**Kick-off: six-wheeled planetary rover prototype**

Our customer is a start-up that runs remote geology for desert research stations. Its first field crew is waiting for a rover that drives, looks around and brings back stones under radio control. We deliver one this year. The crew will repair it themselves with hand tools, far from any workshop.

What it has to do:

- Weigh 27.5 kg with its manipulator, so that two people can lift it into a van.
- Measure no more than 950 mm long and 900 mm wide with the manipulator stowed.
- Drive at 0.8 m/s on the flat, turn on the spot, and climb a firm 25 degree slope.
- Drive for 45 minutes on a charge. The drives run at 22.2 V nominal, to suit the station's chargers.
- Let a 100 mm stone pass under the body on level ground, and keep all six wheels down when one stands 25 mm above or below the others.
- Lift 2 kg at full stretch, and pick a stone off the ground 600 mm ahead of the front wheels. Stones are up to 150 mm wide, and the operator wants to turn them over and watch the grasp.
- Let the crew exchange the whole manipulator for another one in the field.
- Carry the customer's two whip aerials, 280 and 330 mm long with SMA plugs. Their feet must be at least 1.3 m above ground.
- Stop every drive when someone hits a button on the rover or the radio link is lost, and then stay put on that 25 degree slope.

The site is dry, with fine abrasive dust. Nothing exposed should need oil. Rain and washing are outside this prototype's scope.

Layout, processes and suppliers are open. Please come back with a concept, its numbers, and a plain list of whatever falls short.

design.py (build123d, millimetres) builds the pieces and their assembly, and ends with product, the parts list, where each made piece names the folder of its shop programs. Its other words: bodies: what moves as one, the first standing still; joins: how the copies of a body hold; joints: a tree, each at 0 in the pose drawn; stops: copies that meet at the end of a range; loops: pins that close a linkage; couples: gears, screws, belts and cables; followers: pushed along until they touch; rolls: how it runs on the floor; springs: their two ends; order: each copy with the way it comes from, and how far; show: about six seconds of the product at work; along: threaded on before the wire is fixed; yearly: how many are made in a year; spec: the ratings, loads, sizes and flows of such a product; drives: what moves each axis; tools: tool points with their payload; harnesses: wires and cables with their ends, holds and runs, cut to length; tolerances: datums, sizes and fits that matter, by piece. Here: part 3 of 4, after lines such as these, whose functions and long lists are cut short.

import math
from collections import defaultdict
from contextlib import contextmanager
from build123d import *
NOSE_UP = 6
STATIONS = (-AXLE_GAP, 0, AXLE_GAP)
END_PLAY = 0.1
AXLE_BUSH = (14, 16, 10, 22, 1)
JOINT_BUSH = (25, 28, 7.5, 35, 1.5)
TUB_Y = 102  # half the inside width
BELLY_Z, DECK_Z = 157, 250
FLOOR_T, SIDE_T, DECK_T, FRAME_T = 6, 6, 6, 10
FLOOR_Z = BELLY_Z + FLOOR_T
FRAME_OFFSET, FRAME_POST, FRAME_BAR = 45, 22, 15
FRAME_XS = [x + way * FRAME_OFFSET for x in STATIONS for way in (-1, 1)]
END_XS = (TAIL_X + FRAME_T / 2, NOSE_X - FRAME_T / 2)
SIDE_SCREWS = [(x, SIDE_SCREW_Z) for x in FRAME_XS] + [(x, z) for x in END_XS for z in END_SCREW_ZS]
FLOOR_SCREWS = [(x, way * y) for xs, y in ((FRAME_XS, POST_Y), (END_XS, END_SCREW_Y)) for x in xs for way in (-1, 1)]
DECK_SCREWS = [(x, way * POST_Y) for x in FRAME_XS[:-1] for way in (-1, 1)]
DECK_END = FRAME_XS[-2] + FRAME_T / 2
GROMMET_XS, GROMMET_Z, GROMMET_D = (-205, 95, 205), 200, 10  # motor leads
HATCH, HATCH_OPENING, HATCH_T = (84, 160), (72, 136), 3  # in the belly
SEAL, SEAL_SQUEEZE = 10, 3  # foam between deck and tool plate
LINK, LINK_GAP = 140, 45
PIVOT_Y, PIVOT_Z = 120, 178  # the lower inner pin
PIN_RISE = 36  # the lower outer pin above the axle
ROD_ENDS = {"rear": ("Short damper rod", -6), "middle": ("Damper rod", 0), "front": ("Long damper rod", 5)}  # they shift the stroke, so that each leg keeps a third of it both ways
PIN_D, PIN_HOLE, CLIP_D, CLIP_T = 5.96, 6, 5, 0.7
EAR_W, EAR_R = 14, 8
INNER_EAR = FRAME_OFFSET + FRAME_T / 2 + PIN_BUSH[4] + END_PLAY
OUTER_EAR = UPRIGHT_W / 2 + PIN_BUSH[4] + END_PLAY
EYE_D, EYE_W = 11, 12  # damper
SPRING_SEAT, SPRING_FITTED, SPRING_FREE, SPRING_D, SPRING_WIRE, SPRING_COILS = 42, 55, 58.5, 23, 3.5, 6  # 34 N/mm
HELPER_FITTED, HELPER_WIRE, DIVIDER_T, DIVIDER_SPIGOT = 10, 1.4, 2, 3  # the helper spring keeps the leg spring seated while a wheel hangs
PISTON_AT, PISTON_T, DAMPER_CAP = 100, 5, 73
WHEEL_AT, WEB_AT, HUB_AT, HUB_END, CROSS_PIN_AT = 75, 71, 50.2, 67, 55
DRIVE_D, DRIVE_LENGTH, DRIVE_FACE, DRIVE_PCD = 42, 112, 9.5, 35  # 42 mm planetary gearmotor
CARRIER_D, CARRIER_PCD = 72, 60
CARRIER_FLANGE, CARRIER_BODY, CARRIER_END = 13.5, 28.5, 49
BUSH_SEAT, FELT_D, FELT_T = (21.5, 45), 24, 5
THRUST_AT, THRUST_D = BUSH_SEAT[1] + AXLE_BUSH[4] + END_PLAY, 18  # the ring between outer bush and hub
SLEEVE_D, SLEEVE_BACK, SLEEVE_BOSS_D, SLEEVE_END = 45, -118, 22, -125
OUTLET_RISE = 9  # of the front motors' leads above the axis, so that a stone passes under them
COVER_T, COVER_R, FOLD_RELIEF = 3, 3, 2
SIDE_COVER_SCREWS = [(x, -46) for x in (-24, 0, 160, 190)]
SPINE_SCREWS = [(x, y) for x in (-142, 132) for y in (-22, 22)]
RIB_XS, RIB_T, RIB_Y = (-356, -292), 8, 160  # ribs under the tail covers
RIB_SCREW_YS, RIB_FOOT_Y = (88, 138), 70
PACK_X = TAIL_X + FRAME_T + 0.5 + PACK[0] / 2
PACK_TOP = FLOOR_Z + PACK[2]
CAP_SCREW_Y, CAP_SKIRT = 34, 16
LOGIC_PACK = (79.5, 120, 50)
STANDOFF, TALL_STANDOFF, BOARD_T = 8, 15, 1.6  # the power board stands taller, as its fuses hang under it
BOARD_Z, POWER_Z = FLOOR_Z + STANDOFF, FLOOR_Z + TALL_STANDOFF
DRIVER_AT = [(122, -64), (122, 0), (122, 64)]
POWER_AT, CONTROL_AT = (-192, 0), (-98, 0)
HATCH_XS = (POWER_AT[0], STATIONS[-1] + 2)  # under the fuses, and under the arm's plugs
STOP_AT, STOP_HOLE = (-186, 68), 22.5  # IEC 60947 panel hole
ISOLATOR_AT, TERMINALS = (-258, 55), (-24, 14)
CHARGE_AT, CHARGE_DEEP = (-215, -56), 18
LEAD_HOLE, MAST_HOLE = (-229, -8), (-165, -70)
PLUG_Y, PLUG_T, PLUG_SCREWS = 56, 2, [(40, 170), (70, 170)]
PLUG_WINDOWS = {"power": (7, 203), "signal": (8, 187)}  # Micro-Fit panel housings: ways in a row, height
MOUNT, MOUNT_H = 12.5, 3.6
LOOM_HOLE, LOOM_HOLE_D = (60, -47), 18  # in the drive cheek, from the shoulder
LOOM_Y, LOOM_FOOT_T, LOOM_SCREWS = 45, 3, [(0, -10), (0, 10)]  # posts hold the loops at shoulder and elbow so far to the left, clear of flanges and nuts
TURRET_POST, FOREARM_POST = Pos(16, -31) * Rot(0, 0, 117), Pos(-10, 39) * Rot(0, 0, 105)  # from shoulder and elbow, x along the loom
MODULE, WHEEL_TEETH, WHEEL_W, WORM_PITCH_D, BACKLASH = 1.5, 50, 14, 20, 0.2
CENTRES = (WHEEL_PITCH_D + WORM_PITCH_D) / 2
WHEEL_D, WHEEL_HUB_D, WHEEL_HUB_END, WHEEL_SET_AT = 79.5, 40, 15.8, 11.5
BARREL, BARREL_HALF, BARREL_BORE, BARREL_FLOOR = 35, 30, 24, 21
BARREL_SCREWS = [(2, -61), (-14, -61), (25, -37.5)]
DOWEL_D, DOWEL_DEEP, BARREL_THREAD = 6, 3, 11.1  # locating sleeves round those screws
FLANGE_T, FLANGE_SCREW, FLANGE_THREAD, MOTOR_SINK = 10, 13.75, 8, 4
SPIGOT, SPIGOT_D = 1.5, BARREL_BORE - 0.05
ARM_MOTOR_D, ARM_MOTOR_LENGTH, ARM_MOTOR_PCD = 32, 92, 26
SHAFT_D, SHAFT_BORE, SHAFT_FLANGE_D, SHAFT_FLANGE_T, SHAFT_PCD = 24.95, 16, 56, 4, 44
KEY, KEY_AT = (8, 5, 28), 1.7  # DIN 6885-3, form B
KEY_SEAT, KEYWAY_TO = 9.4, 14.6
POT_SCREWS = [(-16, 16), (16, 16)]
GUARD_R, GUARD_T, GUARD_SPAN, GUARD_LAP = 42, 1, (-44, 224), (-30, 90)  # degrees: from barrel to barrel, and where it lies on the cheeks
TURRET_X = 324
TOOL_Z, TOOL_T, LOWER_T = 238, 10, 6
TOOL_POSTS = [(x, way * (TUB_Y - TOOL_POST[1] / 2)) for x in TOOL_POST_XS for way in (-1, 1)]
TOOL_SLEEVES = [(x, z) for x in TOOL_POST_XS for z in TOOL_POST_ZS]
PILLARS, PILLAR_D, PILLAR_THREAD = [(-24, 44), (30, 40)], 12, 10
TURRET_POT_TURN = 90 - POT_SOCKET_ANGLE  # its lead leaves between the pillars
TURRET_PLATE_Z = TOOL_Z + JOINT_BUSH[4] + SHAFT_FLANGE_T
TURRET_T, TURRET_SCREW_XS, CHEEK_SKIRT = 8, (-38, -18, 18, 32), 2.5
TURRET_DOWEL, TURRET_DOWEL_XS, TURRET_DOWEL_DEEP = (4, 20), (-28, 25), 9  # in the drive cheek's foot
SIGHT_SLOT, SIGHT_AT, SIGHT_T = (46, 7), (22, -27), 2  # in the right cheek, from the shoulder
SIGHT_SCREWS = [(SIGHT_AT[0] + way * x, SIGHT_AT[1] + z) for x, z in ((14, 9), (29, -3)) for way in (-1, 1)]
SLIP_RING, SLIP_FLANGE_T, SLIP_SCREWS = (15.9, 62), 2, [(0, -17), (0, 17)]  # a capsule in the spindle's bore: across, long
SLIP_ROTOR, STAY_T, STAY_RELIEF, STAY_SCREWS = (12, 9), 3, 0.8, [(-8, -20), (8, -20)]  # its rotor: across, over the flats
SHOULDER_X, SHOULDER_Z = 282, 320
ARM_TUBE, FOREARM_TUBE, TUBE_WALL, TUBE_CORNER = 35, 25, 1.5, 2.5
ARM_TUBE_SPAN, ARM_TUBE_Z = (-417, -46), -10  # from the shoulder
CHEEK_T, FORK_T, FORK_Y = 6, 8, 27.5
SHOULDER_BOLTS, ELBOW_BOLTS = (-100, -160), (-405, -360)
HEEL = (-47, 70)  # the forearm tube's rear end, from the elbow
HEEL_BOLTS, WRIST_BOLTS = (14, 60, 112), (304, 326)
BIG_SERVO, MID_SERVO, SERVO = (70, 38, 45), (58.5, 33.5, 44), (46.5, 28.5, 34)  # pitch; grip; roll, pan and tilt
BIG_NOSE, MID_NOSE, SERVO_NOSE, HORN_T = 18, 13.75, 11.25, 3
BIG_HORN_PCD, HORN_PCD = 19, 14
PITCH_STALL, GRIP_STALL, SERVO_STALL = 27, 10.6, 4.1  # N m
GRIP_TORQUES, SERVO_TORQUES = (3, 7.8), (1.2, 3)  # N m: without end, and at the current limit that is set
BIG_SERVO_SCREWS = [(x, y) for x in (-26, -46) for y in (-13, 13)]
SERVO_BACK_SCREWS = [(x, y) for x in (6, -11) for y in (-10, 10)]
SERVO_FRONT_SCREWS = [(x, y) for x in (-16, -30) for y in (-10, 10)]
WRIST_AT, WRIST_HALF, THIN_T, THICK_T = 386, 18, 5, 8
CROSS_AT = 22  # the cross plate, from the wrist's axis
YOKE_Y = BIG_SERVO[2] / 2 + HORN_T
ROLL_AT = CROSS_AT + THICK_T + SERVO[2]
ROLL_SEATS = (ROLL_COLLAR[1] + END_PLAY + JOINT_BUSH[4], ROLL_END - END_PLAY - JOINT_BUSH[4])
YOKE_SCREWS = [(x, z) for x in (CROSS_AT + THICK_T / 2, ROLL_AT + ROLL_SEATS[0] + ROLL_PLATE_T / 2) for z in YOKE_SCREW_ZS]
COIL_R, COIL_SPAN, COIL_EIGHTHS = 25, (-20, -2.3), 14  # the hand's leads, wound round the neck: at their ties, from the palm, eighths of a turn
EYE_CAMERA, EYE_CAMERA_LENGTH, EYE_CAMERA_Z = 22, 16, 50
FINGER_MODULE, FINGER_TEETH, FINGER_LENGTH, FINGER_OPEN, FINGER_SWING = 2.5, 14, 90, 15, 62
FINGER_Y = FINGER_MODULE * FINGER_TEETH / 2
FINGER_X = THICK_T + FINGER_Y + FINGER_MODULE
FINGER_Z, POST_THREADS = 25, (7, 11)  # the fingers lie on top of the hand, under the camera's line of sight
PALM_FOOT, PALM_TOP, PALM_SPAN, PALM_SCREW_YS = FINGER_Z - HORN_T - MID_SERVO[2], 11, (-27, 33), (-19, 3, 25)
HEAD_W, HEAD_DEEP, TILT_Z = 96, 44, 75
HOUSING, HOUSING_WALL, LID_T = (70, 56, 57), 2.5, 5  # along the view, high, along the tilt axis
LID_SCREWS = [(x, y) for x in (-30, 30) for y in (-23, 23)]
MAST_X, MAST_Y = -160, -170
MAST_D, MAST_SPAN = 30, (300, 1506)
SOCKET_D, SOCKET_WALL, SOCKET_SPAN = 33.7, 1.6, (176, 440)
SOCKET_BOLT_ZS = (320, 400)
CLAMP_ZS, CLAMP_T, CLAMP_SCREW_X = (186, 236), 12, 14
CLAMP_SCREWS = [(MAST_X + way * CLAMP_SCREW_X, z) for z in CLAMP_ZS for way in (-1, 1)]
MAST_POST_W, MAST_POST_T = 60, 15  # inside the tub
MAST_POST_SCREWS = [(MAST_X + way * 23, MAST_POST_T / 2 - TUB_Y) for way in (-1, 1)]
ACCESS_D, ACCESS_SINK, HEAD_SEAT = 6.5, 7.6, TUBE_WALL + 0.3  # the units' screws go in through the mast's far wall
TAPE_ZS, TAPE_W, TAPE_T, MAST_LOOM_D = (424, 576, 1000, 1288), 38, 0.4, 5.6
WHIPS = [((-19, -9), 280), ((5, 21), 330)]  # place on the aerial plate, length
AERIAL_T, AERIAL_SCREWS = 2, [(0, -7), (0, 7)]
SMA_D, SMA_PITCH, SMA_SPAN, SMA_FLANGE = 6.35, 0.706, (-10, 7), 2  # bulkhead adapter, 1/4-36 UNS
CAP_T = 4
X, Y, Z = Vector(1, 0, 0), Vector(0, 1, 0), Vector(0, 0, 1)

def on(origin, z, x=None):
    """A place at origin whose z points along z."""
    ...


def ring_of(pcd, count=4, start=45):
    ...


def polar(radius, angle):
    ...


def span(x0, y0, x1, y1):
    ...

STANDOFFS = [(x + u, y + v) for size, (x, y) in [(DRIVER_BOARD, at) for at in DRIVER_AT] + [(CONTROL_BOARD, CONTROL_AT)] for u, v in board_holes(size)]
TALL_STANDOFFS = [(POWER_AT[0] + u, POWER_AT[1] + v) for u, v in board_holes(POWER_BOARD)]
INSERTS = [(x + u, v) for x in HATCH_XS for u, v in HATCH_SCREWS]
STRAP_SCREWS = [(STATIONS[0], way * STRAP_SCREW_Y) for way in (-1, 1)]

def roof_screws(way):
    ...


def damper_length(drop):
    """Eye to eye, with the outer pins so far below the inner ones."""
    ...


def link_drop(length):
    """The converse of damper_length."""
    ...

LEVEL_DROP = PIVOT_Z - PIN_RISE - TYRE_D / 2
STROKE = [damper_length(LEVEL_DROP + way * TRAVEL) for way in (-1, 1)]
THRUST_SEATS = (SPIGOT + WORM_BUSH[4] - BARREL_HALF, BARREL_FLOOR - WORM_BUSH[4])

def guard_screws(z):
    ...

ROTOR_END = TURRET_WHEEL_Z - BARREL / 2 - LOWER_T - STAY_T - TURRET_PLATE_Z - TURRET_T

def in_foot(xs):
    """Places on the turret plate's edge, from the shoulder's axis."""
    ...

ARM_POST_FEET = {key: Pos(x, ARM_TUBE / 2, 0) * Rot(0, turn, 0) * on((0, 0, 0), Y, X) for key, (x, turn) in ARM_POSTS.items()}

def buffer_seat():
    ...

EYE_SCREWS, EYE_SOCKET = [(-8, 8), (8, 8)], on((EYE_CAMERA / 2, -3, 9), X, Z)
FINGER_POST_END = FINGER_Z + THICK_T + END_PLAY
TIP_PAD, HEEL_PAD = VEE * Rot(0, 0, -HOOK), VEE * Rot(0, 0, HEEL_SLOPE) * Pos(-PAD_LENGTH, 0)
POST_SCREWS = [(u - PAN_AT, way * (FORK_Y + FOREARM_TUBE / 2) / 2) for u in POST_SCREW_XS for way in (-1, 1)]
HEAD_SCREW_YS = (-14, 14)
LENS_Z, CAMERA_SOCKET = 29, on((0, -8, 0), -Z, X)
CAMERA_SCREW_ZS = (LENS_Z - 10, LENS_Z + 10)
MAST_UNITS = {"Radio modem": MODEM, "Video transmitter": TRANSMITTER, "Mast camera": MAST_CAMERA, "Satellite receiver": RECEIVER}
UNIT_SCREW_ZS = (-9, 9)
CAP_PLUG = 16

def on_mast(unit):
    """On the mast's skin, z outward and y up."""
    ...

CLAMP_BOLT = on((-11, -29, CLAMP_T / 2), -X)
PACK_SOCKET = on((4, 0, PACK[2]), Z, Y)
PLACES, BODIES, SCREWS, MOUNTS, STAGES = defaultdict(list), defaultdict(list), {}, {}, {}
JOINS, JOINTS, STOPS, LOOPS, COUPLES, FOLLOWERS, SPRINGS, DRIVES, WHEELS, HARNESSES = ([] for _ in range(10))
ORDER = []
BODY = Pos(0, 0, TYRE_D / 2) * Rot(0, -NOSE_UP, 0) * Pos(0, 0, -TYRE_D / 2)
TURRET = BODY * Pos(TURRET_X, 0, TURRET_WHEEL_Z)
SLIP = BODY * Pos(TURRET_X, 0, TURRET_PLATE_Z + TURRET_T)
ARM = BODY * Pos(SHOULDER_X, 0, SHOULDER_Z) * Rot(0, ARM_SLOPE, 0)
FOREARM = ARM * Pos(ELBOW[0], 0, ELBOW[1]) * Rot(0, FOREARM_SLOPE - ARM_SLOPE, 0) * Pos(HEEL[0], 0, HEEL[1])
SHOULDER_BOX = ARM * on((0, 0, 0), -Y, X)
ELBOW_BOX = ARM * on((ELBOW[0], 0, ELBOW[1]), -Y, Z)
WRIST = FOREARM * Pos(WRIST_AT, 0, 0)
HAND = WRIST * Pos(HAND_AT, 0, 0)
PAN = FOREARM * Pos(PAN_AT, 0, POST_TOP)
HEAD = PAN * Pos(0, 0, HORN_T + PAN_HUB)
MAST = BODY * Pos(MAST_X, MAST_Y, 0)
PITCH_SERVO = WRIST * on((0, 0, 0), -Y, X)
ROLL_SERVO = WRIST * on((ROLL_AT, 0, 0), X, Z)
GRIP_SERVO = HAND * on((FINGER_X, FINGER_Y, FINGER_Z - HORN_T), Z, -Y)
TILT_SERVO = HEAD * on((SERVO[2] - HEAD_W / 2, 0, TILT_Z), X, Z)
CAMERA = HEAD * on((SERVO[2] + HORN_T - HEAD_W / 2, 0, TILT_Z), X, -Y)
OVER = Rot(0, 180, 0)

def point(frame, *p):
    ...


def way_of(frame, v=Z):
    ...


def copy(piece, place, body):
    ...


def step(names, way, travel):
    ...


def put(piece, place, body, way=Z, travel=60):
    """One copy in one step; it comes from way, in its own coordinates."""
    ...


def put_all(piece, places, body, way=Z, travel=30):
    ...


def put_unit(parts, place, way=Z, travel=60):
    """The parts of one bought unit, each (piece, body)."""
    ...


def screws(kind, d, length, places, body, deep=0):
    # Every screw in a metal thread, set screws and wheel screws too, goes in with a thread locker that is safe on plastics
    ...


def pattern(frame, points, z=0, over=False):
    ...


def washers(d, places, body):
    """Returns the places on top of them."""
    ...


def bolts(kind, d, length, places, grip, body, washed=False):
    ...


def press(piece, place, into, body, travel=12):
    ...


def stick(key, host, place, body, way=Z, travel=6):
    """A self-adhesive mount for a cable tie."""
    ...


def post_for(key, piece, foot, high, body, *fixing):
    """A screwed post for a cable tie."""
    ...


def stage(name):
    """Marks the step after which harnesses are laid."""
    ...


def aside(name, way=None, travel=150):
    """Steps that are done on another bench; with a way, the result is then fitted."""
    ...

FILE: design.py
def hinge(name, parent, child, frame, span=None, **more):
    JOINTS.append({"name": name, "type": "hinge", "on": parent, "moves": child, "at": point(frame), "axis": way_of(frame), **({"range": span} if span else {}), **more})


def drive(joint, by, rated, peak, speed):
    DRIVES.append({"joint": joint, "by": by, "rated": rated, "peak": peak, "speed": speed})


def across(x):
    """A plate that stands across the tub, its middle at x."""
    return BODY * on((x - FRAME_T / 2, 0, 0), X, Y)


def flank_of(way):
    """The outer face of the right (-1) or left (1) side, as a function of x and z."""
    return lambda x, z: BODY * on((x, way * (TUB_Y + SIDE_T), z), Y * way, Z)


def build_tub():
    floor = put("Floor", BODY * Pos(0, 0, BELLY_Z), "chassis")
    for name in put_all("Insert", pattern(BODY, INSERTS, BELLY_Z, True), "chassis", travel=8):
        JOINS.append([name, floor, "press"])
    put_all("Frame", [across(x) for x in FRAME_XS], "chassis", Y)
    panel = across(FRAME_XS[-2]) * Pos(0, 0, FRAME_T)
    put("Plug plate", panel, "chassis", travel=20)
    screws("Button", 3, 10, pattern(panel, PLUG_SCREWS, PLUG_T), "chassis")
    put("Tail plate", across(END_XS[0]), "chassis", Y)
    screws("Button", 4, 16, pattern(BODY, FLOOR_SCREWS[:-2], BELLY_Z, True), "chassis")
    put_all("Tool post", [BODY * Pos(x, y, FLOOR_Z) * Rot(0, 0, 180 * (y < 0)) for x, y in TOOL_POSTS], "chassis")
    screws("Button", 5, 14, washers(5, pattern(BODY, TOOL_POSTS, BELLY_Z, True), "chassis"), "chassis")
    for way in (-1, 1):
        side = put("Side", BODY * on((0, way * TUB_Y + SIDE_T * (way > 0), 0), -Y, X), "chassis", Z * -way)
        screws("Button", 4, 16, [flank_of(way)(x, z) for x, z in SIDE_SCREWS[:-2]], "chassis")
        put_all("Locating sleeve", [flank_of(way)(x, z) * Pos(0, 0, -SIDE_T - DOWEL_DEEP) for x, z in TOOL_SLEEVES], "chassis", travel=12)
        screws("Button", 4, 16, washers(4, [flank_of(way)(x, z) for x, z in TOOL_SLEEVES], "chassis"), "chassis")
        for name in put_all("Grommet", [flank_of(way)(x, GROMMET_Z) * Pos(0, 0, -SIDE_T) for x in GROMMET_XS], "chassis"):
            JOINS.append([name, side, "snap"])


def leg_frames(x, way):
    """A leg's own frame (y outward), how far its outer pins lie below the inner ones, and its wheel end (z outward, y up)."""
    leg = BODY * Pos(x, 0, 0) * Rot(0, 0, 0 if way > 0 else 180)
    drop = LEVEL_DROP + x * math.tan(math.radians(NOSE_UP))
    return leg, drop, leg * on((0, PIVOT_Y + math.sqrt(LINK**2 - drop**2), PIVOT_Z - drop - PIN_RISE), Y, -X)


def build_wheel_end(tag, end):
    upright, wheel = f"{tag} upright", f"{tag} wheel"
    put("Upright", end, upright)
    rise = OUTLET_RISE * tag.startswith("front")
    sleeve = put("Front motor sleeve" if rise else "Motor sleeve", end, upright, travel=140)
    JOINS.append([put("Grommet", end * Pos(0, rise, SLEEVE_END + SIDE_T) * OVER, upright), sleeve, "snap"])
    with aside(f"{tag} drive", way_of(end)):
        motor = put_unit([("Wheel motor", upright), ("Wheel motor shaft", wheel)], end * Pos(0, 0, DRIVE_FACE))
        axle = put("Stub axle", end, wheel)
        with aside(f"{tag} carrier", way_of(end)):
            carrier = put("Carrier", end, upright)
            press("Axle bush", end * Pos(0, 0, BUSH_SEAT[0]) * OVER, carrier, upright)
            press("Axle bush", end * Pos(0, 0, BUSH_SEAT[1]), carrier, upright)
            put("Felt ring", end * Pos(0, 0, BUSH_SEAT[1] + AXLE_BUSH[4]), upright)
        screws("Cap", 4, 25, pattern(end, ring_of(DRIVE_PCD, start=0), CARRIER_BODY), upright)
        put("Thrust ring", end * Pos(0, 0, THRUST_AT), wheel)
        put("Wheel hub", end, wheel)
        JOINS.append([put("Cross pin", end * on((0, -11, CROSS_PIN_AT), Y), wheel), axle, "press"])
    screws("Button", 4, 18, pattern(end, ring_of(CARRIER_PCD), CARRIER_FLANGE), upright)
    drive(wheel, motor, 5.2, 12, 525)

def build_leg(tag, x, way):
    leg, drop, end = leg_frames(x, way)
    lower, upper, upright, damper, rod, divider = (f"{tag} {part}" for part in ("lower link", "upper link", "upright", "damper", "damper rod", "divider"))
    rod_piece, rod_end = ROD_ENDS[tag.split()[0]]
    angle = lambda d: math.degrees(math.asin(d / LINK))
    links = [leg * Pos(0, PIVOT_Y, PIVOT_Z + z) * Rot(-angle(drop), 0, 0) for z in (0, LINK_GAP)]
    inner, outer = ([link * on((0, y, 0), X, Z) for link in links] for y in (0, LINK))

    def pin(piece, frame, ear, body, clips_from):
        put(piece, frame, body, travel=2 * (ear + EAR_W) + 6)
        put_all("Clip", [frame * Pos(0, 0, w * (ear + EAR_W + END_PLAY + CLIP_T / 2 + 0.025) - CLIP_T / 2) * Rot(0, 0, clips_from) for w in (-1, 1)], body, -X, 12)

    def link(k, piece, bushes, body):
        with aside(body, way_of(links[k], Y), 40):
            name = put(piece, links[k], body)
            for frame, ear in ((inner[k], INNER_EAR), (outer[k], OUTER_EAR)):
                for turn in (Pos(), OVER):
                    press(bushes, frame * turn * Pos(0, 0, -ear), name, body, EAR_W + 2)

    link(0, "Lower wishbone", "Long pin bush", lower)
    pin("Inner pin", inner[0], INNER_EAR, "chassis", 0)
    length = damper_length(drop)
    strut = on(inner[1].position, outer[0].position - inner[1].position, way_of(leg, X))
    seat = strut * Pos(0, 0, length - rod_end - SPRING_SEAT - SPRING_FITTED)
    collar = seat * Pos(0, 0, -DIVIDER_T - HELPER_FITTED)
    with aside(damper, way_of(leg, Y), 60):
        unit = [copy("Damper body", strut, damper), copy(rod_piece, strut * Pos(0, 0, length) * OVER, rod), copy("Damper collar", collar * OVER, damper), copy("Spring divider", collar, divider), copy("Helper spring", collar, damper)]
        step(unit, way_of(strut), 60)
        spring = copy("Leg spring", seat, divider)
        step([spring], way_of(strut), 110)
        JOINS.append([spring, unit[3], "press"])
    put_all("Damper spacer", [inner[1] * turn * Pos(0, 0, EYE_W / 2 + END_PLAY) for turn in (Pos(), Rot(180, 0, 0))], "chassis", X)
    link(1, "Upper wishbone", "Pin bush", upper)
    pin("Inner pin", inner[1], INNER_EAR, "chassis", 180)
    with aside(upright, way_of(end), 180):
        build_wheel_end(tag, end)
    for frame in outer:
        pin("Outer pin", frame, OUTER_EAR, upright, 180)

    ends = [round(angle(drop) - angle(link_drop(stop + rod_end)), 2) for stop in STROKE[::-1]]
    lift = round(DAMPER_CAP - DIVIDER_SPIGOT - (length - rod_end - SPRING_SEAT - SPRING_FITTED), 2)
    hinge(f"{tag} leg", "chassis", lower, inner[0], ends)
    hinge(upper, "chassis", upper, inner[1])
    hinge(upright, lower, upright, outer[0])
    hinge(damper, "chassis", damper, inner[1])
    JOINTS.append({"name": rod, "type": "slide", "on": damper, "moves": rod, "at": point(seat), "axis": way_of(strut)})
    JOINTS.append({"name": divider, "type": "slide", "on": damper, "moves": divider, "at": point(collar), "axis": way_of(strut), "range": [0, lift]})
    hinge(f"{tag} wheel", upright, f"{tag} wheel", end * Pos(0, 0, WHEEL_AT) * (Pos() if way > 0 else OVER))
    LOOPS.extend({"between": [body, upright], "at": point(frame), "axis": way_of(frame)} for body, frame in ((upper, outer[1]), (rod, outer[0])))
    STOPS.extend({"joint": f"{tag} leg", "at": at, "between": unit[:2]} for at in ends)
    STOPS.extend({"joint": divider, "at": at, "between": [unit[3], other]} for at, other in ((0, unit[2]), (lift, unit[0])))
    FOLLOWERS.append({"joint": divider, "between": [spring, unit[1]], "toward": 1})
    SPRINGS.append({"copy": spring, "from": [divider, point(seat)], "to": [rod, point(seat, 0, 0, SPRING_FITTED)]})
    SPRINGS.append({"copy": unit[4], "from": [damper, point(collar)], "to": [divider, point(collar, 0, 0, HELPER_FITTED)]})


def build_wheel(tag, x, way):
    end, wheel = leg_frames(x, way)[2], f"{tag} wheel"
    WHEELS.append([wheel, put_unit([("Tyre", wheel), ("Rim", wheel), ("Tyre insert", wheel)], end)[0]])
    put("Wheel washer", end * Pos(0, 0, WEB_AT), wheel, travel=70)
    screws("Cap", 6, 10, [end * Pos(0, 0, WEB_AT + 2)], wheel)


def build_electrics():
    put_all("Standoff", pattern(BODY, STANDOFFS, FLOOR_Z), "chassis", travel=100)
    put_all("Tall standoff", pattern(BODY, TALL_STANDOFFS, FLOOR_Z), "chassis", travel=100)
    put_all("Driver board", pattern(BODY, DRIVER_AT, BOARD_Z), "chassis", travel=100)
    put("Power board", BODY * Pos(*POWER_AT, POWER_Z), "chassis", travel=100)
    put("Control board", BODY * Pos(*CONTROL_AT, BOARD_Z), "chassis", travel=100)
    screws("Button", 3, 6, pattern(BODY, STANDOFFS, BOARD_Z + BOARD_T) + pattern(BODY, TALL_STANDOFFS, POWER_Z + BOARD_T), "chassis")
    put("Logic battery", BODY * Pos(STATIONS[0], 0, FLOOR_Z), "chassis", travel=100)
    put("Battery strap", BODY, "chassis", travel=100)
    screws("Button", 3, 10, washers(3, pattern(BODY, STRAP_SCREWS, FLOOR_Z + COVER_T), "chassis"), "chassis")
    for key, x, y in (("feeds", 0, -48), ("signals", 0, 0), ("arm plugs", 204, 44)):
        stick(key, "Floor-1", BODY * Pos(x, y, FLOOR_Z), "chassis")
    stick("spindle", "Frame-6", BODY * on((FRAME_XS[-1] - FRAME_T / 2, 44, FLOOR_Z + FRAME_BAR / 2), -X, Y), "chassis")
    for key, k, y in (("signal bar", 4, -26), ("arm feed rear", 3, 52), ("arm feed", 4, 34)):
        stick(key, f"Frame-{k}", BODY * Pos(FRAME_XS[k - 1], y, FLOOR_Z + FRAME_BAR), "chassis")
    stick("side 1", "Mast post-1", BODY * on((MAST_X + 20, MAST_POST_T - TUB_Y, GROMMET_Z + 4), Y, X), "chassis")
    stick("side 2", "Side-2", BODY * on((-125, TUB_Y, GROMMET_Z), -Y, X), "chassis")
    stage("boards")


def build_deck():
    under = DECK_Z - DECK_T
    with aside("deck", way_of(BODY)):
        deck = put("Deck", BODY * Pos(0, 0, under), "chassis")
        JOINS.append([put("Deck seal", BODY * Pos(DECK_END + 1 + SEAL_SQUEEZE - SEAL / 2, 0, under - SEAL), "chassis", -Z), deck, "glue"])
        put_all("Cover rib", [BODY * on((x - RIB_T / 2, 0, 0), X, Y) for x in RIB_XS], "chassis", Y)
        screws("Button", 4, 16, pattern(BODY, [(x, way * RIB_FOOT_Y) for x in RIB_XS for way in (-1, 1)], under, True), "chassis")
        put("Stop button", BODY * Pos(*STOP_AT, DECK_Z), "chassis")
        put("Isolator", BODY * Pos(*ISOLATOR_AT, DECK_Z), "chassis")
        put("Charging socket", BODY * Pos(*CHARGE_AT, DECK_Z), "chassis")
        put_all("Panel nut", pattern(BODY, [STOP_AT, ISOLATOR_AT, CHARGE_AT], under, True), "chassis")
        for name in put_all("Deck grommet", pattern(BODY, [LEAD_HOLE, MAST_HOLE], under), "chassis"):
            JOINS.append([name, deck, "snap"])
    screws("Button", 4, 16, pattern(BODY, DECK_SCREWS + MAST_POST_SCREWS, DECK_Z), "chassis")
    put("Drive battery", BODY * Pos(PACK_X, 0, FLOOR_Z), "chassis", travel=180)
    put("Battery cap", BODY * Pos(PACK_X, 0, PACK_TOP), "chassis")
    screws("Button", 4, 30, pattern(BODY, [(END_XS[0], way * CAP_SCREW_Y) for way in (-1, 1)], PACK_TOP + 3), "chassis")
    for way, side in ((-1, "Right"), (1, "Left")):
        put(f"{side} cover", BODY, "chassis", travel=100)
        screws("Button", 3, 10, pattern(BODY, [(x, -way * y) for x, y in SIDE_COVER_SCREWS], DECK_Z + COVER_T), "chassis")
        put(f"{side} tail cover", BODY, "chassis", travel=100)
        screws("Button", 3, 10, [BODY * p for p in roof_screws(way)], "chassis")
    put("Spine cover", BODY, "chassis")
    screws("Button", 3, 10, pattern(BODY, SPINE_SCREWS, DECK_Z + COVER_T), "chassis")


def build_mast_clamps():
    inside = BODY * on((0, MAST_POST_T - TUB_Y, 0), -Y, X)
    put("Mast post", inside, "chassis", Y, 100)
    screws("Button", 4, 16, pattern(BODY, MAST_POST_SCREWS, BELLY_Z, True), "chassis")
    put_all("Mast clamp", [MAST * Pos(0, 0, z - CLAMP_T / 2) for z in CLAMP_ZS], "chassis", -Y)
    screws("Button", 4, 35, pattern(inside, CLAMP_SCREWS, 0, True), "chassis")


def build_mast():
    with aside("mast", way_of(MAST), 200):
        socket = put("Mast socket", MAST, "chassis")
        put("Mast", MAST, "chassis", travel=160)
        bolts("Button", 5, 40, [MAST * on((0, -SOCKET_D / 2, z), -Y) for z in SOCKET_BOLT_ZS], SOCKET_D, "chassis")
        cap = MAST * Pos(0, 0, MAST_SPAN[1])
        put("Mast cap", cap, "chassis")
        bolts("Button", 3, 35, [cap * on((-MAST_D / 2, 0, -CAP_PLUG / 2), -X)], MAST_D, "chassis")
        with aside("aerial plate", way_of(cap), 30):
            put("Aerial plate", cap * Pos(0, 0, CAP_T), "chassis")
            put_all("Aerial socket", pattern(cap, [at for at, _ in WHIPS], CAP_T + AERIAL_T), "chassis")
            put_all("Aerial nut", pattern(cap, [at for at, _ in WHIPS], CAP_T, True), "chassis", travel=10)
        screws("Button", 3, 8, pattern(cap, AERIAL_SCREWS, CAP_T + AERIAL_T), "chassis")
        for piece, (at, _) in zip(("Short aerial", "Long aerial"), WHIPS):
            put(piece, cap * Pos(*at, CAP_T + AERIAL_T + SMA_FLANGE), "chassis")
        for piece, unit in MAST_UNITS.items():
            put(piece, MAST * on_mast(unit), "chassis")
            screws("Button", 3, 8, pattern(MAST * on_mast(unit), [(0, z) for z in UNIT_SCREW_ZS], -HEAD_SEAT, True), "chassis", MAST_D)
    for k, z in enumerate(CLAMP_ZS):
        bolts("Button", 4, 30, [MAST * Pos(0, 0, z - CLAMP_T / 2) * CLAMP_BOLT], 22, "chassis")
        JOINS.append([f"Mast clamp-{k + 1}", socket, "clamp"])
    stage("mast")
    for z in TAPE_ZS:
        piece, tube = ("Socket tape", socket) if z < SOCKET_SPAN[1] else ("Mast tape", "Mast-1")
        band = copy(piece, MAST * Pos(0, 0, z), "chassis")
        ORDER.append({"put": [band], "in_place": "wound"})
        JOINS.append([band, tube, "glue"])


# Gearmotor, rated and peak N m, degrees a second at 22.2 V. Packed with a PAO gear grease that is safe on plastics, the worm passes on 33%, and locks itself.
WORM_DRIVES = {"turret": ("Arm motor", 28, 45, 14), "shoulder": ("Shoulder motor", 47, 70, 8), "elbow": ("Arm motor", 28, 45, 14)}


def build_worm_unit(joint, box, body):
    """Gearmotor, flange, worm and barrel, ready to slide between two cheeks."""
    rotor = f"{joint} worm"
    axis = box * on((0, -CENTRES, 0), X, -Z)
    face = axis * Pos(0, 0, -BARREL_HALF - FLANGE_T)
    flange = put("Motor flange", face, body)
    press("Worm bush", face * Pos(0, 0, FLANGE_T + SPIGOT), flange, body)
    piece, *rating = WORM_DRIVES[joint]
    motor = put_unit([(piece, body), (f"{piece} shaft", rotor)], face, -Z)
    screws("Cap", 3, 12, pattern(face, ring_of(ARM_MOTOR_PCD, start=0), FLANGE_T - MOTOR_SINK), body)
    races = [("Housing race", body), ("Thrust bearing", rotor)]
    put_unit(races, axis * Pos(0, 0, THRUST_SEATS[0]))
    worm = put("Worm", axis, rotor)
    put_unit(races, axis * Pos(0, 0, THRUST_SEATS[1]) * OVER, -Z)
    with aside(f"{joint} barrel", way_of(axis), 80):
        barrel = put("Worm barrel", box, body)
        JOINS.append([put("Worm bush", axis * Pos(0, 0, BARREL_FLOOR) * OVER, body, travel=65), barrel, "press"])
    screws("Cap", 3, 16, pattern(face, span(-FLANGE_SCREW, -FLANGE_SCREW, FLANGE_SCREW, FLANGE_SCREW), 0, True), body)
    drive(joint, motor, *rating)
    return worm, (rotor, body, rotor, axis)


def build_gear(shaft, body):
    put("Key", shaft, body, X, 20)
    wheel = put("Worm wheel", shaft, body, -Z)
    screws("Set", 4, 5, [shaft * on((KEY_SEAT + KEY[1] + 5, 0, WHEEL_SET_AT), X)], body)
    return wheel


def fix_barrel(box, over, body):
    """Three sleeves set the mesh and take the worm's thrust."""
    way = -1 if over else 1
    put_all("Locating sleeve", pattern(box, BARREL_SCREWS, way * (BARREL / 2 - DOWEL_DEEP), over), body, travel=12)
    screws("Button", 4, 16, pattern(box, BARREL_SCREWS, way * (BARREL / 2 + CHEEK_T), over), body)


def build_sensor(shaft, cheek, body, child, turn=0):
    """Bush and potentiometer on the inner face of a 6 mm plate."""
    face = shaft * Pos(0, 0, -BARREL / 2)
    case = face * Rot(0, 0, turn)
    press("Joint bush", face, cheek, body)
    step([copy("Angle sensor", case, body), copy("Sensor rotor", face, child)], way_of(face), 60)
    screws("Button", 3, 12, pattern(case, POT_SCREWS, -CHEEK_T, True), body)


def build_arm_joint(joint, box, cheek, forks, fork_frame, child):
    """Stacked on the shaft from its flange, which lies on the left."""
    shaft = box * OVER
    put("Joint shaft", shaft, child)
    put(forks[0], fork_frame * Pos(0, 0, -FORK_Y - FORK_T), child, travel=80)
    screws("Countersunk", 4, 12, pattern(shaft, ring_of(SHAFT_PCD, 6, 0), FORK_Y + FORK_T + SHAFT_FLANGE_T), child)
    put("Joint washer", box * Pos(0, 0, -FORK_Y), child, travel=80)
    with aside(f"left {joint} cheek", way_of(box)):
        press("Joint bush", box * Pos(0, 0, -BARREL / 2), put(cheek, box * Pos(0, 0, -BARREL / 2 - CHEEK_T), "upper arm"), "upper arm")
    wheel = build_gear(shaft, child)
    put("Gear guard", box, "upper arm")
    with aside(f"right {joint} cheek", way_of(box)):
        build_sensor(shaft, put(cheek, box * Pos(0, 0, BARREL / 2), "upper arm"), "upper arm", child)
    with aside(f"{joint} worm unit", way_of(box, -Y)):
        worm, rotor = build_worm_unit(joint, box, "upper arm")
    for over in (False, True):
        fix_barrel(box, over, "upper arm")
    for places in zip(*(guard_screws(way * (BARREL + CHEEK_T) / 2) for way in (-1, 1))):
        screws("Button", 3, 8, [box * p * Pos(0, 0, GUARD_T) for p in places], "upper arm")
    put("Joint washer", shaft * Pos(0, 0, -FORK_Y), child, -Z)
    put(forks[1], fork_frame * Pos(0, 0, FORK_Y), child)
    return worm, wheel, rotor


def build_turret():
    tool = put("Tool plate", TURRET * Pos(0, 0, BARREL / 2), "chassis")
    press("Joint bush", TURRET * Pos(0, 0, BARREL / 2 + TOOL_T), tool, "chassis")
    with aside("spindle", way_of(TURRET)):
        put("Turret spindle", TURRET, "turret")
        put("Turret plate", BODY * Pos(TURRET_X, 0, TURRET_PLATE_Z), "turret")
        screws("Countersunk", 4, 12, pattern(TURRET, ring_of(SHAFT_PCD, 6, 0), BARREL / 2 + TOOL_T + JOINT_BUSH[4], True), "turret")
    put("Thrust washer", TURRET * Pos(0, 0, WHEEL_HUB_END), "turret", -Z)
    wheel = build_gear(TURRET, "turret")
    with aside("turret worm unit", way_of(TURRET, -Y)):
        worm, rotor = build_worm_unit("turret", TURRET, "chassis")
    put_all("Pillar", pattern(TURRET, PILLARS, -BARREL / 2), "chassis", -Z)
    screws("Button", 4, 18, pattern(TURRET, BARREL_SCREWS + PILLARS, BARREL / 2 + TOOL_T), "chassis")
    put("Turret guard", TURRET, "chassis", -Z)
    with aside("lower plate", way_of(TURRET, -Z)):
        build_sensor(TURRET, put("Lower plate", TURRET * Pos(0, 0, -BARREL / 2 - LOWER_T), "chassis"), "chassis", "turret", TURRET_POT_TURN)
    fix_barrel(TURRET, True, "chassis")
    screws("Button", 4, 14, pattern(TURRET, PILLARS, -BARREL / 2 - LOWER_T, True), "chassis")
    put_unit([("Slip ring", "turret"), ("Slip ring rotor", "chassis")], SLIP, travel=80)
    screws("Button", 3, 8, pattern(SLIP, SLIP_SCREWS, SLIP_FLANGE_T), "turret")
    put("Rotor stay", SLIP * Pos(0, 0, ROTOR_END), "chassis", -Z, 20)
    screws("Button", 3, 8, pattern(SLIP, STAY_SCREWS, ROTOR_END, True), "chassis")
    return worm, wheel, rotor


def put_servo(joint, place, body, child, way=Z, horn_turn=0, piece="Servo", torques=SERVO_TORQUES):
    names = [copy(piece, place, body), copy(f"{piece} horn", place * Rot(0, 0, horn_turn), child)]
    step(names, way_of(place, way), 60)
    drive(joint, names, *torques, 60)


def build_gripper():
    driven = HAND * Pos(FINGER_X, FINGER_Y, FINGER_Z) * Rot(0, 0, FINGER_OPEN)
    idler = HAND * Pos(FINGER_X, -FINGER_Y, FINGER_Z + THICK_T) * Rot(180, 0, 0) * Rot(0, 0, FINGER_OPEN)
    post = HAND * Pos(FINGER_X, -FINGER_Y, 0)
    put("Hand plate", HAND * Pos(0, 0, PALM_FOOT - THIN_T), "hand")
    put_servo("grip", GRIP_SERVO, "hand", "left finger", horn_turn=FINGER_OPEN, piece="Grip servo", torques=GRIP_TORQUES)
    screws("Button", 3, 10, pattern(GRIP_SERVO, SERVO_BACK_SCREWS, -MID_SERVO[2] - THIN_T, True), "hand")
    put("Finger post", post, "hand")
    screws("Button", 4, 14, [post * Pos(0, 0, PALM_FOOT - THIN_T) * OVER], "hand")
    left = put("Driven finger", driven, "left finger")
    screws("Button", 3, 12, pattern(driven, ring_of(HORN_PCD), THICK_T), "left finger")
    with aside("right finger", way_of(post), 30):
        right = put("Idler finger", idler, "right finger")
        press("Pin bush", idler * Pos(0, 0, THICK_T), right, "right finger")
    put("Finger washer", post * Pos(0, 0, FINGER_POST_END), "hand")
    screws("Button", 3, 6, [post * Pos(0, 0, FINGER_POST_END + 0.8)], "hand")
    for name, frame, body in ((left, driven, "left finger"), (right, idler, "right finger")):
        for pad in (HEEL_PAD, TIP_PAD):
            JOINS.append([put("Finger pad", frame * pad * on((1, 0, THICK_T / 2), X, Y), body, -X, 20), name, "glue"])
    COUPLES.append({"follows": "right finger", "drive": "grip", "ratio": -1, "between": [right, left]})
    return driven, post


def build_wrist():
    put("Cross plate", WRIST * on((CROSS_AT, 0, 0), X, Y), "wrist")
    put_servo("wrist roll", ROLL_SERVO, "wrist", "hand")
    screws("Button", 3, 12, pattern(ROLL_SERVO, SERVO_BACK_SCREWS, -SERVO[2] - THICK_T, True), "wrist")
    screws("Cap", 3, 6, pattern(ROLL_SERVO, ring_of(HORN_PCD), HORN_T), "hand")
    neck, palm = WRIST * on((ROLL_AT, 0, 0), X, Y), HAND * on((0, 0, 0), X, Y)
    put("Roll spindle", neck, "hand")
    with aside("roll housing", way_of(neck), 50):
        housing = put("Roll housing", neck, "wrist")
        press("Joint bush", neck * Pos(0, 0, ROLL_SEATS[0]) * OVER, housing, "wrist")
        press("Joint bush", neck * Pos(0, 0, ROLL_SEATS[1]), housing, "wrist")
        stick("neck", housing, HAND * on((COIL_SPAN[0], 0, WRIST_HALF), Z, Y), "wrist")
    with aside("palm", way_of(palm), 40):
        put("Palm", palm, "hand")
        put("Gripper camera", palm * Pos(0, EYE_CAMERA_Z, -EYE_CAMERA_LENGTH), "hand", -Z)
        screws("Countersunk", 3, 12, pattern(palm * Pos(0, EYE_CAMERA_Z), EYE_SCREWS, THICK_T), "hand")
    screws("Countersunk", 3, 16, pattern(palm, ring_of(HORN_PCD), THICK_T), "hand")
    with aside("gripper", way_of(HAND, X)):
        pivots = build_gripper()
    screws("Button", 3, 12, pattern(HAND, [(THICK_T / 2, y) for y in PALM_SCREW_YS], PALM_FOOT - THIN_T, True), "hand")
    # The pitch servo holds a fifth of its stall torque without end; its current limit is set to twice that.
    drive("wrist pitch", put_unit([("Pitch servo", "forearm"), ("Pitch horn", "wrist")], PITCH_SERVO, -X), PITCH_STALL / 5, 2 * PITCH_STALL / 5, 55)
    for side in (PITCH_SERVO, PITCH_SERVO * Rot(180, 0, 0)):
        put("Wrist yoke", side * Pos(0, 0, YOKE_Y), "wrist")
        screws("Button", 3, 12, pattern(side, YOKE_SCREWS, YOKE_Y + THIN_T), "wrist")
        screws("Button", 3, 10, pattern(side, ring_of(BIG_HORN_PCD), YOKE_Y + THIN_T), "wrist")
        put("Wrist cheek", side * Pos(-WRIST_AT, 0, BIG_SERVO[2] / 2), "forearm")
        screws("Button", 3, 10, pattern(side, BIG_SERVO_SCREWS, BIG_SERVO[2] / 2 + THIN_T), "forearm")
    return pivots


def build_camera_head():
    """The yoke is screwed to the pan servo before the camera fills it."""
    with aside("pan platform", way_of(PAN)):
        put("Pan platform", PAN, "forearm")
        put_servo("camera pan", PAN, "forearm", "camera yoke", -Z)
        screws("Button", 3, 10, pattern(PAN, SERVO_FRONT_SCREWS, THIN_T), "forearm")
    screws("Button", 3, 12, pattern(PAN, POST_SCREWS, THIN_T), "forearm")
    put("Pan hub", PAN * Pos(0, 0, HORN_T), "camera yoke")
    put("Head base", HEAD, "camera yoke")
    screws("Button", 3, 30, pattern(HEAD, ring_of(HORN_PCD), THICK_T), "camera yoke")
    rear, front = (HEAD * on((way * HEAD_W / 2, 0, 0), X * way, Y * way) for way in (-1, 1))
    with aside("camera", way_of(HEAD)):
        put("Head cheek", rear, "camera yoke")
        put_servo("camera tilt", TILT_SERVO, "camera yoke", "camera")
        screws("Button", 3, 12, pattern(TILT_SERVO, SERVO_BACK_SCREWS, -SERVO[2] - THICK_T, True), "camera yoke")
        put("Camera housing", CAMERA, "camera")
        screws("Button", 3, 8, pattern(CAMERA, ring_of(HORN_PCD), 3), "camera")
        put("Navigation camera", CAMERA * on((HOUSING_WALL - HOUSING[0] / 2, 0, LENS_Z), X, -Z), "camera", -X)
        screws("Button", 3, 8, [CAMERA * on((-HOUSING[0] / 2, 8, z), -X) for z in CAMERA_SCREW_ZS], "camera")
        put("Camera lid", CAMERA * Pos(0, 0, HOUSING[2] - LID_T), "camera")
        screws("Tapping", 2.9, 9.5, pattern(CAMERA, LID_SCREWS, HOUSING[2] - 2.6), "camera")
    with aside("front head cheek", way_of(front)):
        press("Pin bush", front * Pos(0, TILT_Z, 0) * OVER, put("Head cheek", front, "camera yoke"), "camera yoke")
    for cheek in (rear, front):
        screws("Button", 3, 14, pattern(cheek, [(y, THICK_T / 2) for y in HEAD_SCREW_YS], THICK_T), "camera yoke")


def build_arm():
    """The whole manipulator is built on its tool plate."""
    sideways = lambda frame, x, y, z=0: frame * on((x, y, z), -Y, X)
    gears = {"turret": build_turret()}
    fork, shoulder, elbow = FORK_Y + FORK_T, sideways(BODY, SHOULDER_X, 0, SHOULDER_Z), sideways(FOREARM, -HEEL[0], 0, -HEEL[1])
    with aside("shoulder", way_of(BODY)):
        gears["shoulder"] = build_arm_joint("shoulder", SHOULDER_BOX, "Shoulder cheek", ("Drive cheek", "Turret cheek"), shoulder, "turret")
    for name in put_all("Dowel", pattern(shoulder, in_foot(TURRET_DOWEL_XS), TURRET_DOWEL_DEEP - FORK_Y, True), "turret"):
        JOINS.append([name, "Turret plate-1", "press"])
    screws("Button", 4, 16, pattern(shoulder, in_foot(TURRET_SCREW_XS), -fork, True), "turret")
    screws("Button", 4, 16, washers(4, pattern(shoulder, in_foot(TURRET_SCREW_XS), fork), "turret"), "turret")
    put("Slot cover", shoulder * Pos(0, 0, fork), "turret", travel=20)
    screws("Button", 3, 8, pattern(shoulder, SIGHT_SCREWS, fork + SIGHT_T), "turret")
    put("Wrist buffer", SHOULDER_BOX * Pos(0, 0, BARREL / 2) * buffer_seat(), "upper arm", travel=10)
    put("Upper arm tube", ARM * Pos(0, 0, ARM_TUBE_Z), "upper arm", -X, 140)
    with aside("elbow", way_of(ARM, -X)):
        gears["elbow"] = build_arm_joint("elbow", ELBOW_BOX, "Elbow cheek", ("Forearm cheek", "Forearm cheek"), elbow, "forearm")
    grip = ARM_TUBE + 2 * CHEEK_T
    heads = [sideways(ARM, x, -grip / 2, ARM_TUBE_Z) for x in SHOULDER_BOLTS + ELBOW_BOLTS]
    put_all("Tube sleeve", [head * Pos(0, 0, END_PLAY / 2 - grip) for head in heads], "upper arm", travel=grip + 2)
    bolts("Cap", 5, 60, heads, grip, "upper arm", washed=True)
    stick("shoulder sensor", "Shoulder cheek-2", ARM * on((-70, -BARREL / 2, 30), Y, X), "upper arm", Z - 2 * Y, 24)
    put_all("Camera post", [sideways(FOREARM, 0, y) for y in (FORK_Y, -FOREARM_TUBE / 2)], "forearm", Y, 40)
    put("Forearm tube", FOREARM, "forearm", travel=120)
    bolts("Cap", 4, 80, [sideways(FOREARM, u, -FORK_Y - FORK_T) for u in HEEL_BOLTS], 2 * (FORK_Y + FORK_T), "forearm", washed=True)
    put_all("Wrist pad", [sideways(FOREARM, 0, y) for y in (BIG_SERVO[2] / 2, -FOREARM_TUBE / 2)], "forearm", Y)
    with aside("wrist", way_of(FOREARM)):
        driven, post = build_wrist()
    grip = BIG_SERVO[2] + 2 * THIN_T
    bolts("Cap", 4, 65, [sideways(FOREARM, u, -grip / 2) for u in WRIST_BOLTS], grip, "forearm", washed=True)
    build_camera_head()
    cheek, tail, left = BARREL / 2 + CHEEK_T, SERVO[0] - SERVO_NOSE, Pos(0, 0, -fork) * OVER
    JOINS.append([put("Loom grommet", shoulder * Pos(*LOOM_HOLE, -FORK_Y) * OVER, "turret", travel=14), "Drive cheek-1", "snap"])
    post_for("turret", "Short loom post", shoulder * TURRET_POST * left, LOOM_Y - fork, "turret", "Button", 3, 10)
    post_for("heel", "Short loom post", elbow * FOREARM_POST * left, LOOM_Y - fork, "forearm", "Button", 3, 10)
    for key, foot in ARM_POST_FEET.items():
        post_for(key, "Tall loom post", ARM * Pos(0, 0, ARM_TUBE_Z) * foot, LOOM_Y - ARM_TUBE / 2, "upper arm", "Tapping", 2.9, 9.5)
    stick("shoulder", "Shoulder cheek-1", ARM * on((-162, cheek, 14), Y, X), "upper arm")
    stick("elbow", "Elbow cheek-1", ARM * on((-428, cheek, 4), Y, X), "upper arm")
    for key, u in (("tube rear", 175), ("tube front", 255)):
        stick(key, "Forearm tube-1", FOREARM * on((u, FOREARM_TUBE / 2, 0), Y, X), "forearm")
    stick("forearm", "Wrist cheek-2", WRIST * on((-38, BIG_SERVO[2] / 2 + THIN_T, 0), Y, X), "forearm")
    stick("wrist", "Wrist yoke-2", WRIST * on((38, YOKE_Y + THIN_T, 0), Y, X), "wrist")
    stick("post", "Servo-2", PAN * on((-tail, 0, -26), -X, Z), "forearm")
    stick("yoke", "Head cheek-1", HEAD * on((-HEAD_W / 2 - THICK_T, 0, 30), -X, Z), "camera yoke")
    stage("arm")

    raised = {"shoulder": 80, "elbow": 70}
    hinge("turret", "chassis", "turret", TURRET, [-135, 135], after=raised)
    hinge("shoulder", "turret", "upper arm", SHOULDER_BOX * OVER, [0, 165], after={"elbow": 105})
    hinge("elbow", "upper arm", "forearm", ELBOW_BOX, [0, 165], after={"shoulder": 80})
    hinge("wrist pitch", "forearm", "wrist", PITCH_SERVO, [-90, 90], after=raised)
    hinge("wrist roll", "wrist", "hand", ROLL_SERVO, [-180, 180], after=raised)
    hinge("grip", "hand", "left finger", driven, [-FINGER_OPEN, FINGER_SWING - FINGER_OPEN])
    hinge("right finger", "hand", "right finger", post * Pos(0, 0, FINGER_Z), [FINGER_OPEN - FINGER_SWING, FINGER_OPEN])
    hinge("camera pan", "forearm", "camera yoke", PAN, [-170, 170])
    hinge("camera tilt", "camera yoke", "camera", TILT_SERVO, [-45, 45])
    for joint, (worm, wheel, rotor) in gears.items():
        hinge(*rotor)
        COUPLES.append({"follows": rotor[0], "drive": joint, "ratio": -WHEEL_TEETH, "between": [worm, wheel]})

def fit_arm():
    """The arm slides in at the open nose, drops onto its posts, and is plugged in through the belly."""
    with aside("arm"):
        build_arm()
    ORDER.append({"put": ["@arm"], "path": [way_of(BODY, move) for move in (Z * 17, X * 70, Z * 200)]})
    put_all("Wing screw", pattern(BODY, TOOL_POSTS, TOOL_Z), "chassis", travel=20)
    put("Nose plate", across(END_XS[1]), "chassis")
    screws("Button", 4, 16, pattern(BODY, FLOOR_SCREWS[-2:], BELLY_Z, True), "chassis")
    for way in (-1, 1):
        screws("Button", 4, 16, [flank_of(way)(x, z) for x, z in SIDE_SCREWS[-2:]], "chassis")
    put_all("Belly hatch", [BODY * Pos(x, 0, BELLY_Z) * OVER for x in HATCH_XS], "chassis")
    screws("Countersunk", 3, 8, pattern(BODY, INSERTS, BELLY_Z - HATCH_T, True), "chassis")


LEGS = [(f"{row} {side}", x, way) for side, way in (("right", -1), ("left", 1)) for row, x in zip(("rear", "middle", "front"), STATIONS)]

build_tub()
for leg in LEGS:
    build_leg(*leg)
build_mast_clamps()
build_electrics()
build_deck()
fit_arm()
build_mast()
for leg in LEGS:
    build_wheel(*leg)


# ---------------------------------------------------------------- wiring
# Rails
#   VBAT   22.2 V, 30 A   drive battery, XT60 plug, isolator, fuse; the contactor's coil runs through stop button and watchdog, and closes after a precharge
#   VM1, 3 22.2 V, 15 A   behind the contactor, one fuse each, to the drivers of right and left wheels ("Driver feeds")
#   VM2    22.2 V, 7.5 A  likewise, to the arm's driver
#   +12V   12 V, 3 x 5 A  three converters behind the contactor: pitch servo; roll and grip; pan and tilt ("Arm feed", "Arm base", "Arm")
#   +11V   11.1 V, 2 A    logic battery, fuse, the isolator's second pole, to control board, cameras and transmitter
#   CHARGE 12.6 V, 4 A    socket in the deck, by an XT30 pair to the logic battery's fused charging lead; the drive battery is charged at its XT60
#   +5V    5 V, 2 A       control board, to modem and satellite receiver ("Mast"); +3V3 to controller and angle sensors
# Loads and inputs
#   wheel motors, 3.3 A, peak 8 A          bridges 1-3 of drivers 1 and 3, each with current signal, 5 A resettable fuse and braking relay; one lead each through tub side and motor sleeve
#   wheel brakes, 0.12 A                   the fused brake output of drivers 1 and 3, in the motor's lead; springs apply them when WHEEL_RUN falls
#   turret, shoulder, elbow, 2.2 A, 4 A    bridges 1-3 of driver 2 ("Arm feed", "Arm base", and beyond the slip ring "Arm"); the worms hold without brakes
#   angle sensors                          filtered analogue inputs of the control board (the same looms)
#   grip, 3.2 A; other servos, 1.8 A       at their current limits; two chains on the control board's servo bus (the same looms)
#   cameras                                screened cables to the video switch on the control board, and from there to the transmitter
#   stop button                            coil circuit on the power board ("Stop lead"): it cuts motors and servos, the braking relays drop, and the brakes close

ARM_AXES = ("TURRET", "SHOULDER", "ELBOW")
LINK_PINS = ["+11V", "GND", "RUN", "GND", "PULSE", "VSENSE"]
DRIVER_PINS = ["IN1A", "IN1B", "IN2A", "IN2B", "IN3A", "IN3B", "IS1", "IS2", "IS3", "RUN", "RELEASE", "GND"]
MOTOR_PINS = [f"M{k}{half}" for k in (1, 2, 3) for half in "AB"]
BRAKE_PINS = ["+BRAKES", "BRAKES"]
SERVO_PINS = ["DATA", "DATA", None]
SERVO_FEEDS = ["GND", "+12V_PITCH", "GND", "+12V_HAND", "GND", "+12V_HEAD"]
HAND_BUS, HEAD_BUS = (SERVO_FEEDS[k:k + 2] + ["DATA"] for k in (2, 4))
ARM_PINS = [net for axis in ARM_AXES for net in ("+3V3", axis, "GND")] + ["+11V", "GND", "HEAD_VIDEO", "+11V", "GND", "HAND_VIDEO"]
MAST_PINS = ["+5V", "GND", "RADIO_RX", "RADIO_TX", "+5V", "GND", "GPS_RX", "GPS_TX", "+11V", "GND", "MAST_VIDEO", "+11V", "GND", "VIDEO"]


def driver_net(driver, net):
    """The control board's name for a driver's net. The wheels are enabled apart from the arm, so that the rover can work while it is parked."""
    if net in ("RUN", "RELEASE"):
        return net if driver == 2 else f"WHEEL_{net}"
    return net if net == "GND" else f"D{driver}_{net}"


def on_board(board, ref, **more):
    return {"board": board, "ref": f"J{ref}", **more}


def terminal(piece, by, place, **more):
    """The wires leave along the place's z, and their row lies along its x."""
    return {"on": piece, "by": by, "at": point(place), "out": way_of(place), "row": way_of(place, X), **more}


def bundled(piece, place, count, d):
    """A unit whose own leads leave it as one round bundle."""
    spots = [polar(d / 2 * math.sqrt((k + 0.5) / count), 137.5 * k) for k in range(count)]
    return terminal(piece, "lead", place, pins={str(k): point(place, *spot) for k, spot in enumerate(spots, 1)})


def tied(key, bundle):
    mount, place = MOUNTS[key]
    return {"tie": mount, "at": point(place, 0, 0, MOUNT_H + bundle / 2), "along": way_of(place, X)}


def held(place, **by):
    return {**by, "at": point(place), "along": way_of(place)}


def via(frame, *points):
    return [point(frame, *p) for p in points]


def pin_for_pin(nets, start, finish, gauge, amps, first=1, to_first=1):
    """A wire for each net, counted from the two first pins."""
    colour = lambda net: "black" if net in ("GND", BRAKE_PINS[1], *MOTOR_PINS[1::2]) else "red" if net[0] == "+" or net[:2] in ("VM", "VB", "VL") or net in MOTOR_PINS else "orange"
    return [[net, f"{start}.{first + k}", f"{finish}.{to_first + k}", f"AWG{gauge} {colour(net)} silicone", 0.01 if colour(net) == "orange" else amps] for k, net in enumerate(nets)]


def video_cable(nets, start, finish, first=1, to_first=1):
    """Supply, ground and picture."""
    cores = [[net, str(first + k), str(to_first + k), colour, amps] for k, (net, colour, amps) in enumerate(zip(nets, ("red", "black", "yellow"), (0.35, 0.35, 0.01)))]
    return {"kind": "3x0.08 screened robot cable", "d": 2.2, "from": start, "to": finish, "cores": cores}


def harness(name, after, ends, holds, runs, leads, cover=None, **more):
    runs = [{"via": run, "cover": cover} if cover and isinstance(run, list) else run for run in runs]
    HARNESSES.append({"name": name, "after": STAGES.get(after, after), "ends": ends, "holds": holds, "runs": runs, "wires": leads, **more})


POWER, CONTROL = "Power board-1", "Control board-1"
LABELLED = {"keyed": "by its length and a numbered sleeve"}
ARM_PLUGS = {name: (BODY * on((DECK_END + PLUG_T, PLUG_Y, z), X, Y), f"Micro-Fit 2x{ways}") for name, (ways, z) in PLUG_WINDOWS.items()}
FACING = Rot(180, 0, 0)


def wire_supply():
    harness("Logic battery lead", "boards", {"pack": terminal("Logic battery-1", "lead", BODY * on((-264, 32, FLOOR_Z + LOGIC_PACK[2]), Z, Y)), "board": on_board(POWER, 6)}, {},
            [["pack", 80, *via(BODY, (-246, 32, 232)), "board"]], pin_for_pin(["GND", "VLOGIC"], "pack", "board", 18, 1.2))
    # The socket's pigtail is soldered on the bench, dead. The battery's side of the pair has the shrouded contacts.
    pair, nets = BODY * on((-312, -32, FLOOR_Z + LOGIC_PACK[2] + COVER_T + 3), X, Y), ["GND", "+CHARGE"]
    ends = {"pack": terminal("Logic battery-1", "lead", BODY * on((-264, -32, FLOOR_Z + LOGIC_PACK[2]), Z, Y)), "plug": terminal("Battery strap-1", "XT30", pair)}
    harness("Charging lead", "boards", ends, {}, [["pack", 48, *via(BODY, (-276, -32, 226)), "plug"]], pin_for_pin(nets, "pack", "plug", 20, 4))
    ends = {"plug": terminal("Battery strap-1", "XT30", pair * FACING, mates="Charging lead.plug", after="@deck"), "socket": terminal("Charging socket-1", "solder", BODY * on((*CHARGE_AT, DECK_Z - CHARGE_DEEP), -Z, Y), pitch=5)}
    harness("Charging pigtail", "Panel nut-3", ends, {}, [["plug", 215, *via(BODY, (-342, -48, 222), (-320, -66, 222), (-270, -64, 216), (-230, -58, 208)), "socket"]], pin_for_pin(nets, "plug", "socket", 20, 4))
    harness("Stop lead", "boards", {"button": terminal("Stop button-1", "ferrule", BODY * on((*STOP_AT, DECK_Z - 30), -Z, X)), "board": on_board(POWER, 5)}, {},
            [["button", 125, *via(BODY, (-176, 58, 196), (-178, 42, 215), (-196, 38, 222)), "board"]], pin_for_pin(["STOP_IN", "STOP_OUT"], "button", "board", 22, 0.05))
    ends = {"pack": terminal("Drive battery-1", "XT60", PLACES["Drive battery"][0] * PACK_SOCKET, after="Battery cap-1"), "switch": terminal("Isolator-1", "ferrule", BODY * Pos(*ISOLATOR_AT, DECK_Z) * on((0, *TERMINALS), -Y, X), pitch=8, after="@deck"),
            "board": on_board(POWER, 1), "logic": on_board(POWER, 7)}
    runs = [["board", 90, "fork"], ["logic", 135, *via(BODY, (-216, 45, 212), (-220, 12, 220), (LEAD_HOLE[0] + 3, LEAD_HOLE[1] + 4, DECK_Z)), "fork"],
            ["fork", 245, *via(BODY, (-250, -6, 345), (-305, 0, 386), (-364, 0, 376)), "pack"], ["fork", 110, *via(BODY, (-240, -10, 308), (-256, -8, 295), (-258, 4, 270)), "switch"]]
    leads = [["GND", "pack.1", "board.1", "AWG12 black silicone", 20], ["VPACK", "pack.2", "switch.1", "AWG12 red silicone", 20], ["VBAT", "switch.2", "board.2", "AWG12 red silicone", 20],
             ["LOGIC_IN", "logic.1", "switch.3", "AWG20 red silicone", 1.2], ["+11V", "switch.4", "logic.2", "AWG20 red silicone", 1.2]]
    harness("Supply", "boards", ends, {"fork": held(BODY * Pos(*LEAD_HOLE, 282))}, runs, leads)


def wire_driver_feeds():
    ends, runs, leads = {}, [["fork", 148, *via(BODY, (-60, -28, 218), (-28, -48, 184)), "tie"]], []
    for k, ((_, y), length) in enumerate(zip(DRIVER_AT, (115, 125, 165)), 1):
        source, driver = f"out{k}", f"driver{k}"
        ends |= {source: on_board(POWER, k + 1, **LABELLED), driver: on_board(f"Driver board-{k}", 1, **LABELLED)}
        runs += [[source, 72, *via(BODY, (-145, 14 * k - 36, 218)), "fork"], ["tie", length, *via(BODY, (36, y / 4 - 36, 194), (52, 0.75 * y - 12, 215)), driver]]
        leads += pin_for_pin(["GND", f"VM{k}>VM"], source, driver, 16, 6.6 if k == 2 else 10)
    harness("Driver feeds", "boards", ends, {"fork": held(BODY * on((-112, -12, 222), X)), "tie": tied("feeds", 8.6)}, runs, leads, "ties")


def wire_signals():
    harness("Link", "boards", {"power": on_board(POWER, 8), "control": on_board(CONTROL, 1)}, {}, [["power", 60, *via(BODY, (-142, 32, 205)), "control"]], pin_for_pin(LINK_PINS, "power", "control", 22, 1.2))
    ends, runs, leads = {}, [["tie", 62, "bar"]], []
    for k, ((x, y), (rear, front)) in enumerate(zip(DRIVER_AT, ((100, 150), (90, 125), (100, 135))), 1):
        source, driver = f"out{k}", f"driver{k}"
        ends |= {source: on_board(CONTROL, k + 1, **LABELLED), driver: on_board(f"Driver board-{k}", 2, **LABELLED)}
        runs += [[source, rear, *via(BODY, (-52, 0.4 * y, 198)), "tie"], ["bar", front, *via(BODY, (82, y / 8 - 28, 190), (x - 12, 0.8 * y - 22, 206)), driver]]
        leads += pin_for_pin([net if driver_net(k, net) == net else f"{driver_net(k, net)}>{net}" for net in DRIVER_PINS], source, driver, 26, 0.01)
    harness("Driver signals", "boards", ends, {"tie": tied("signals", 8.6), "bar": tied("signal bar", 8.6)}, runs, leads, "braid")
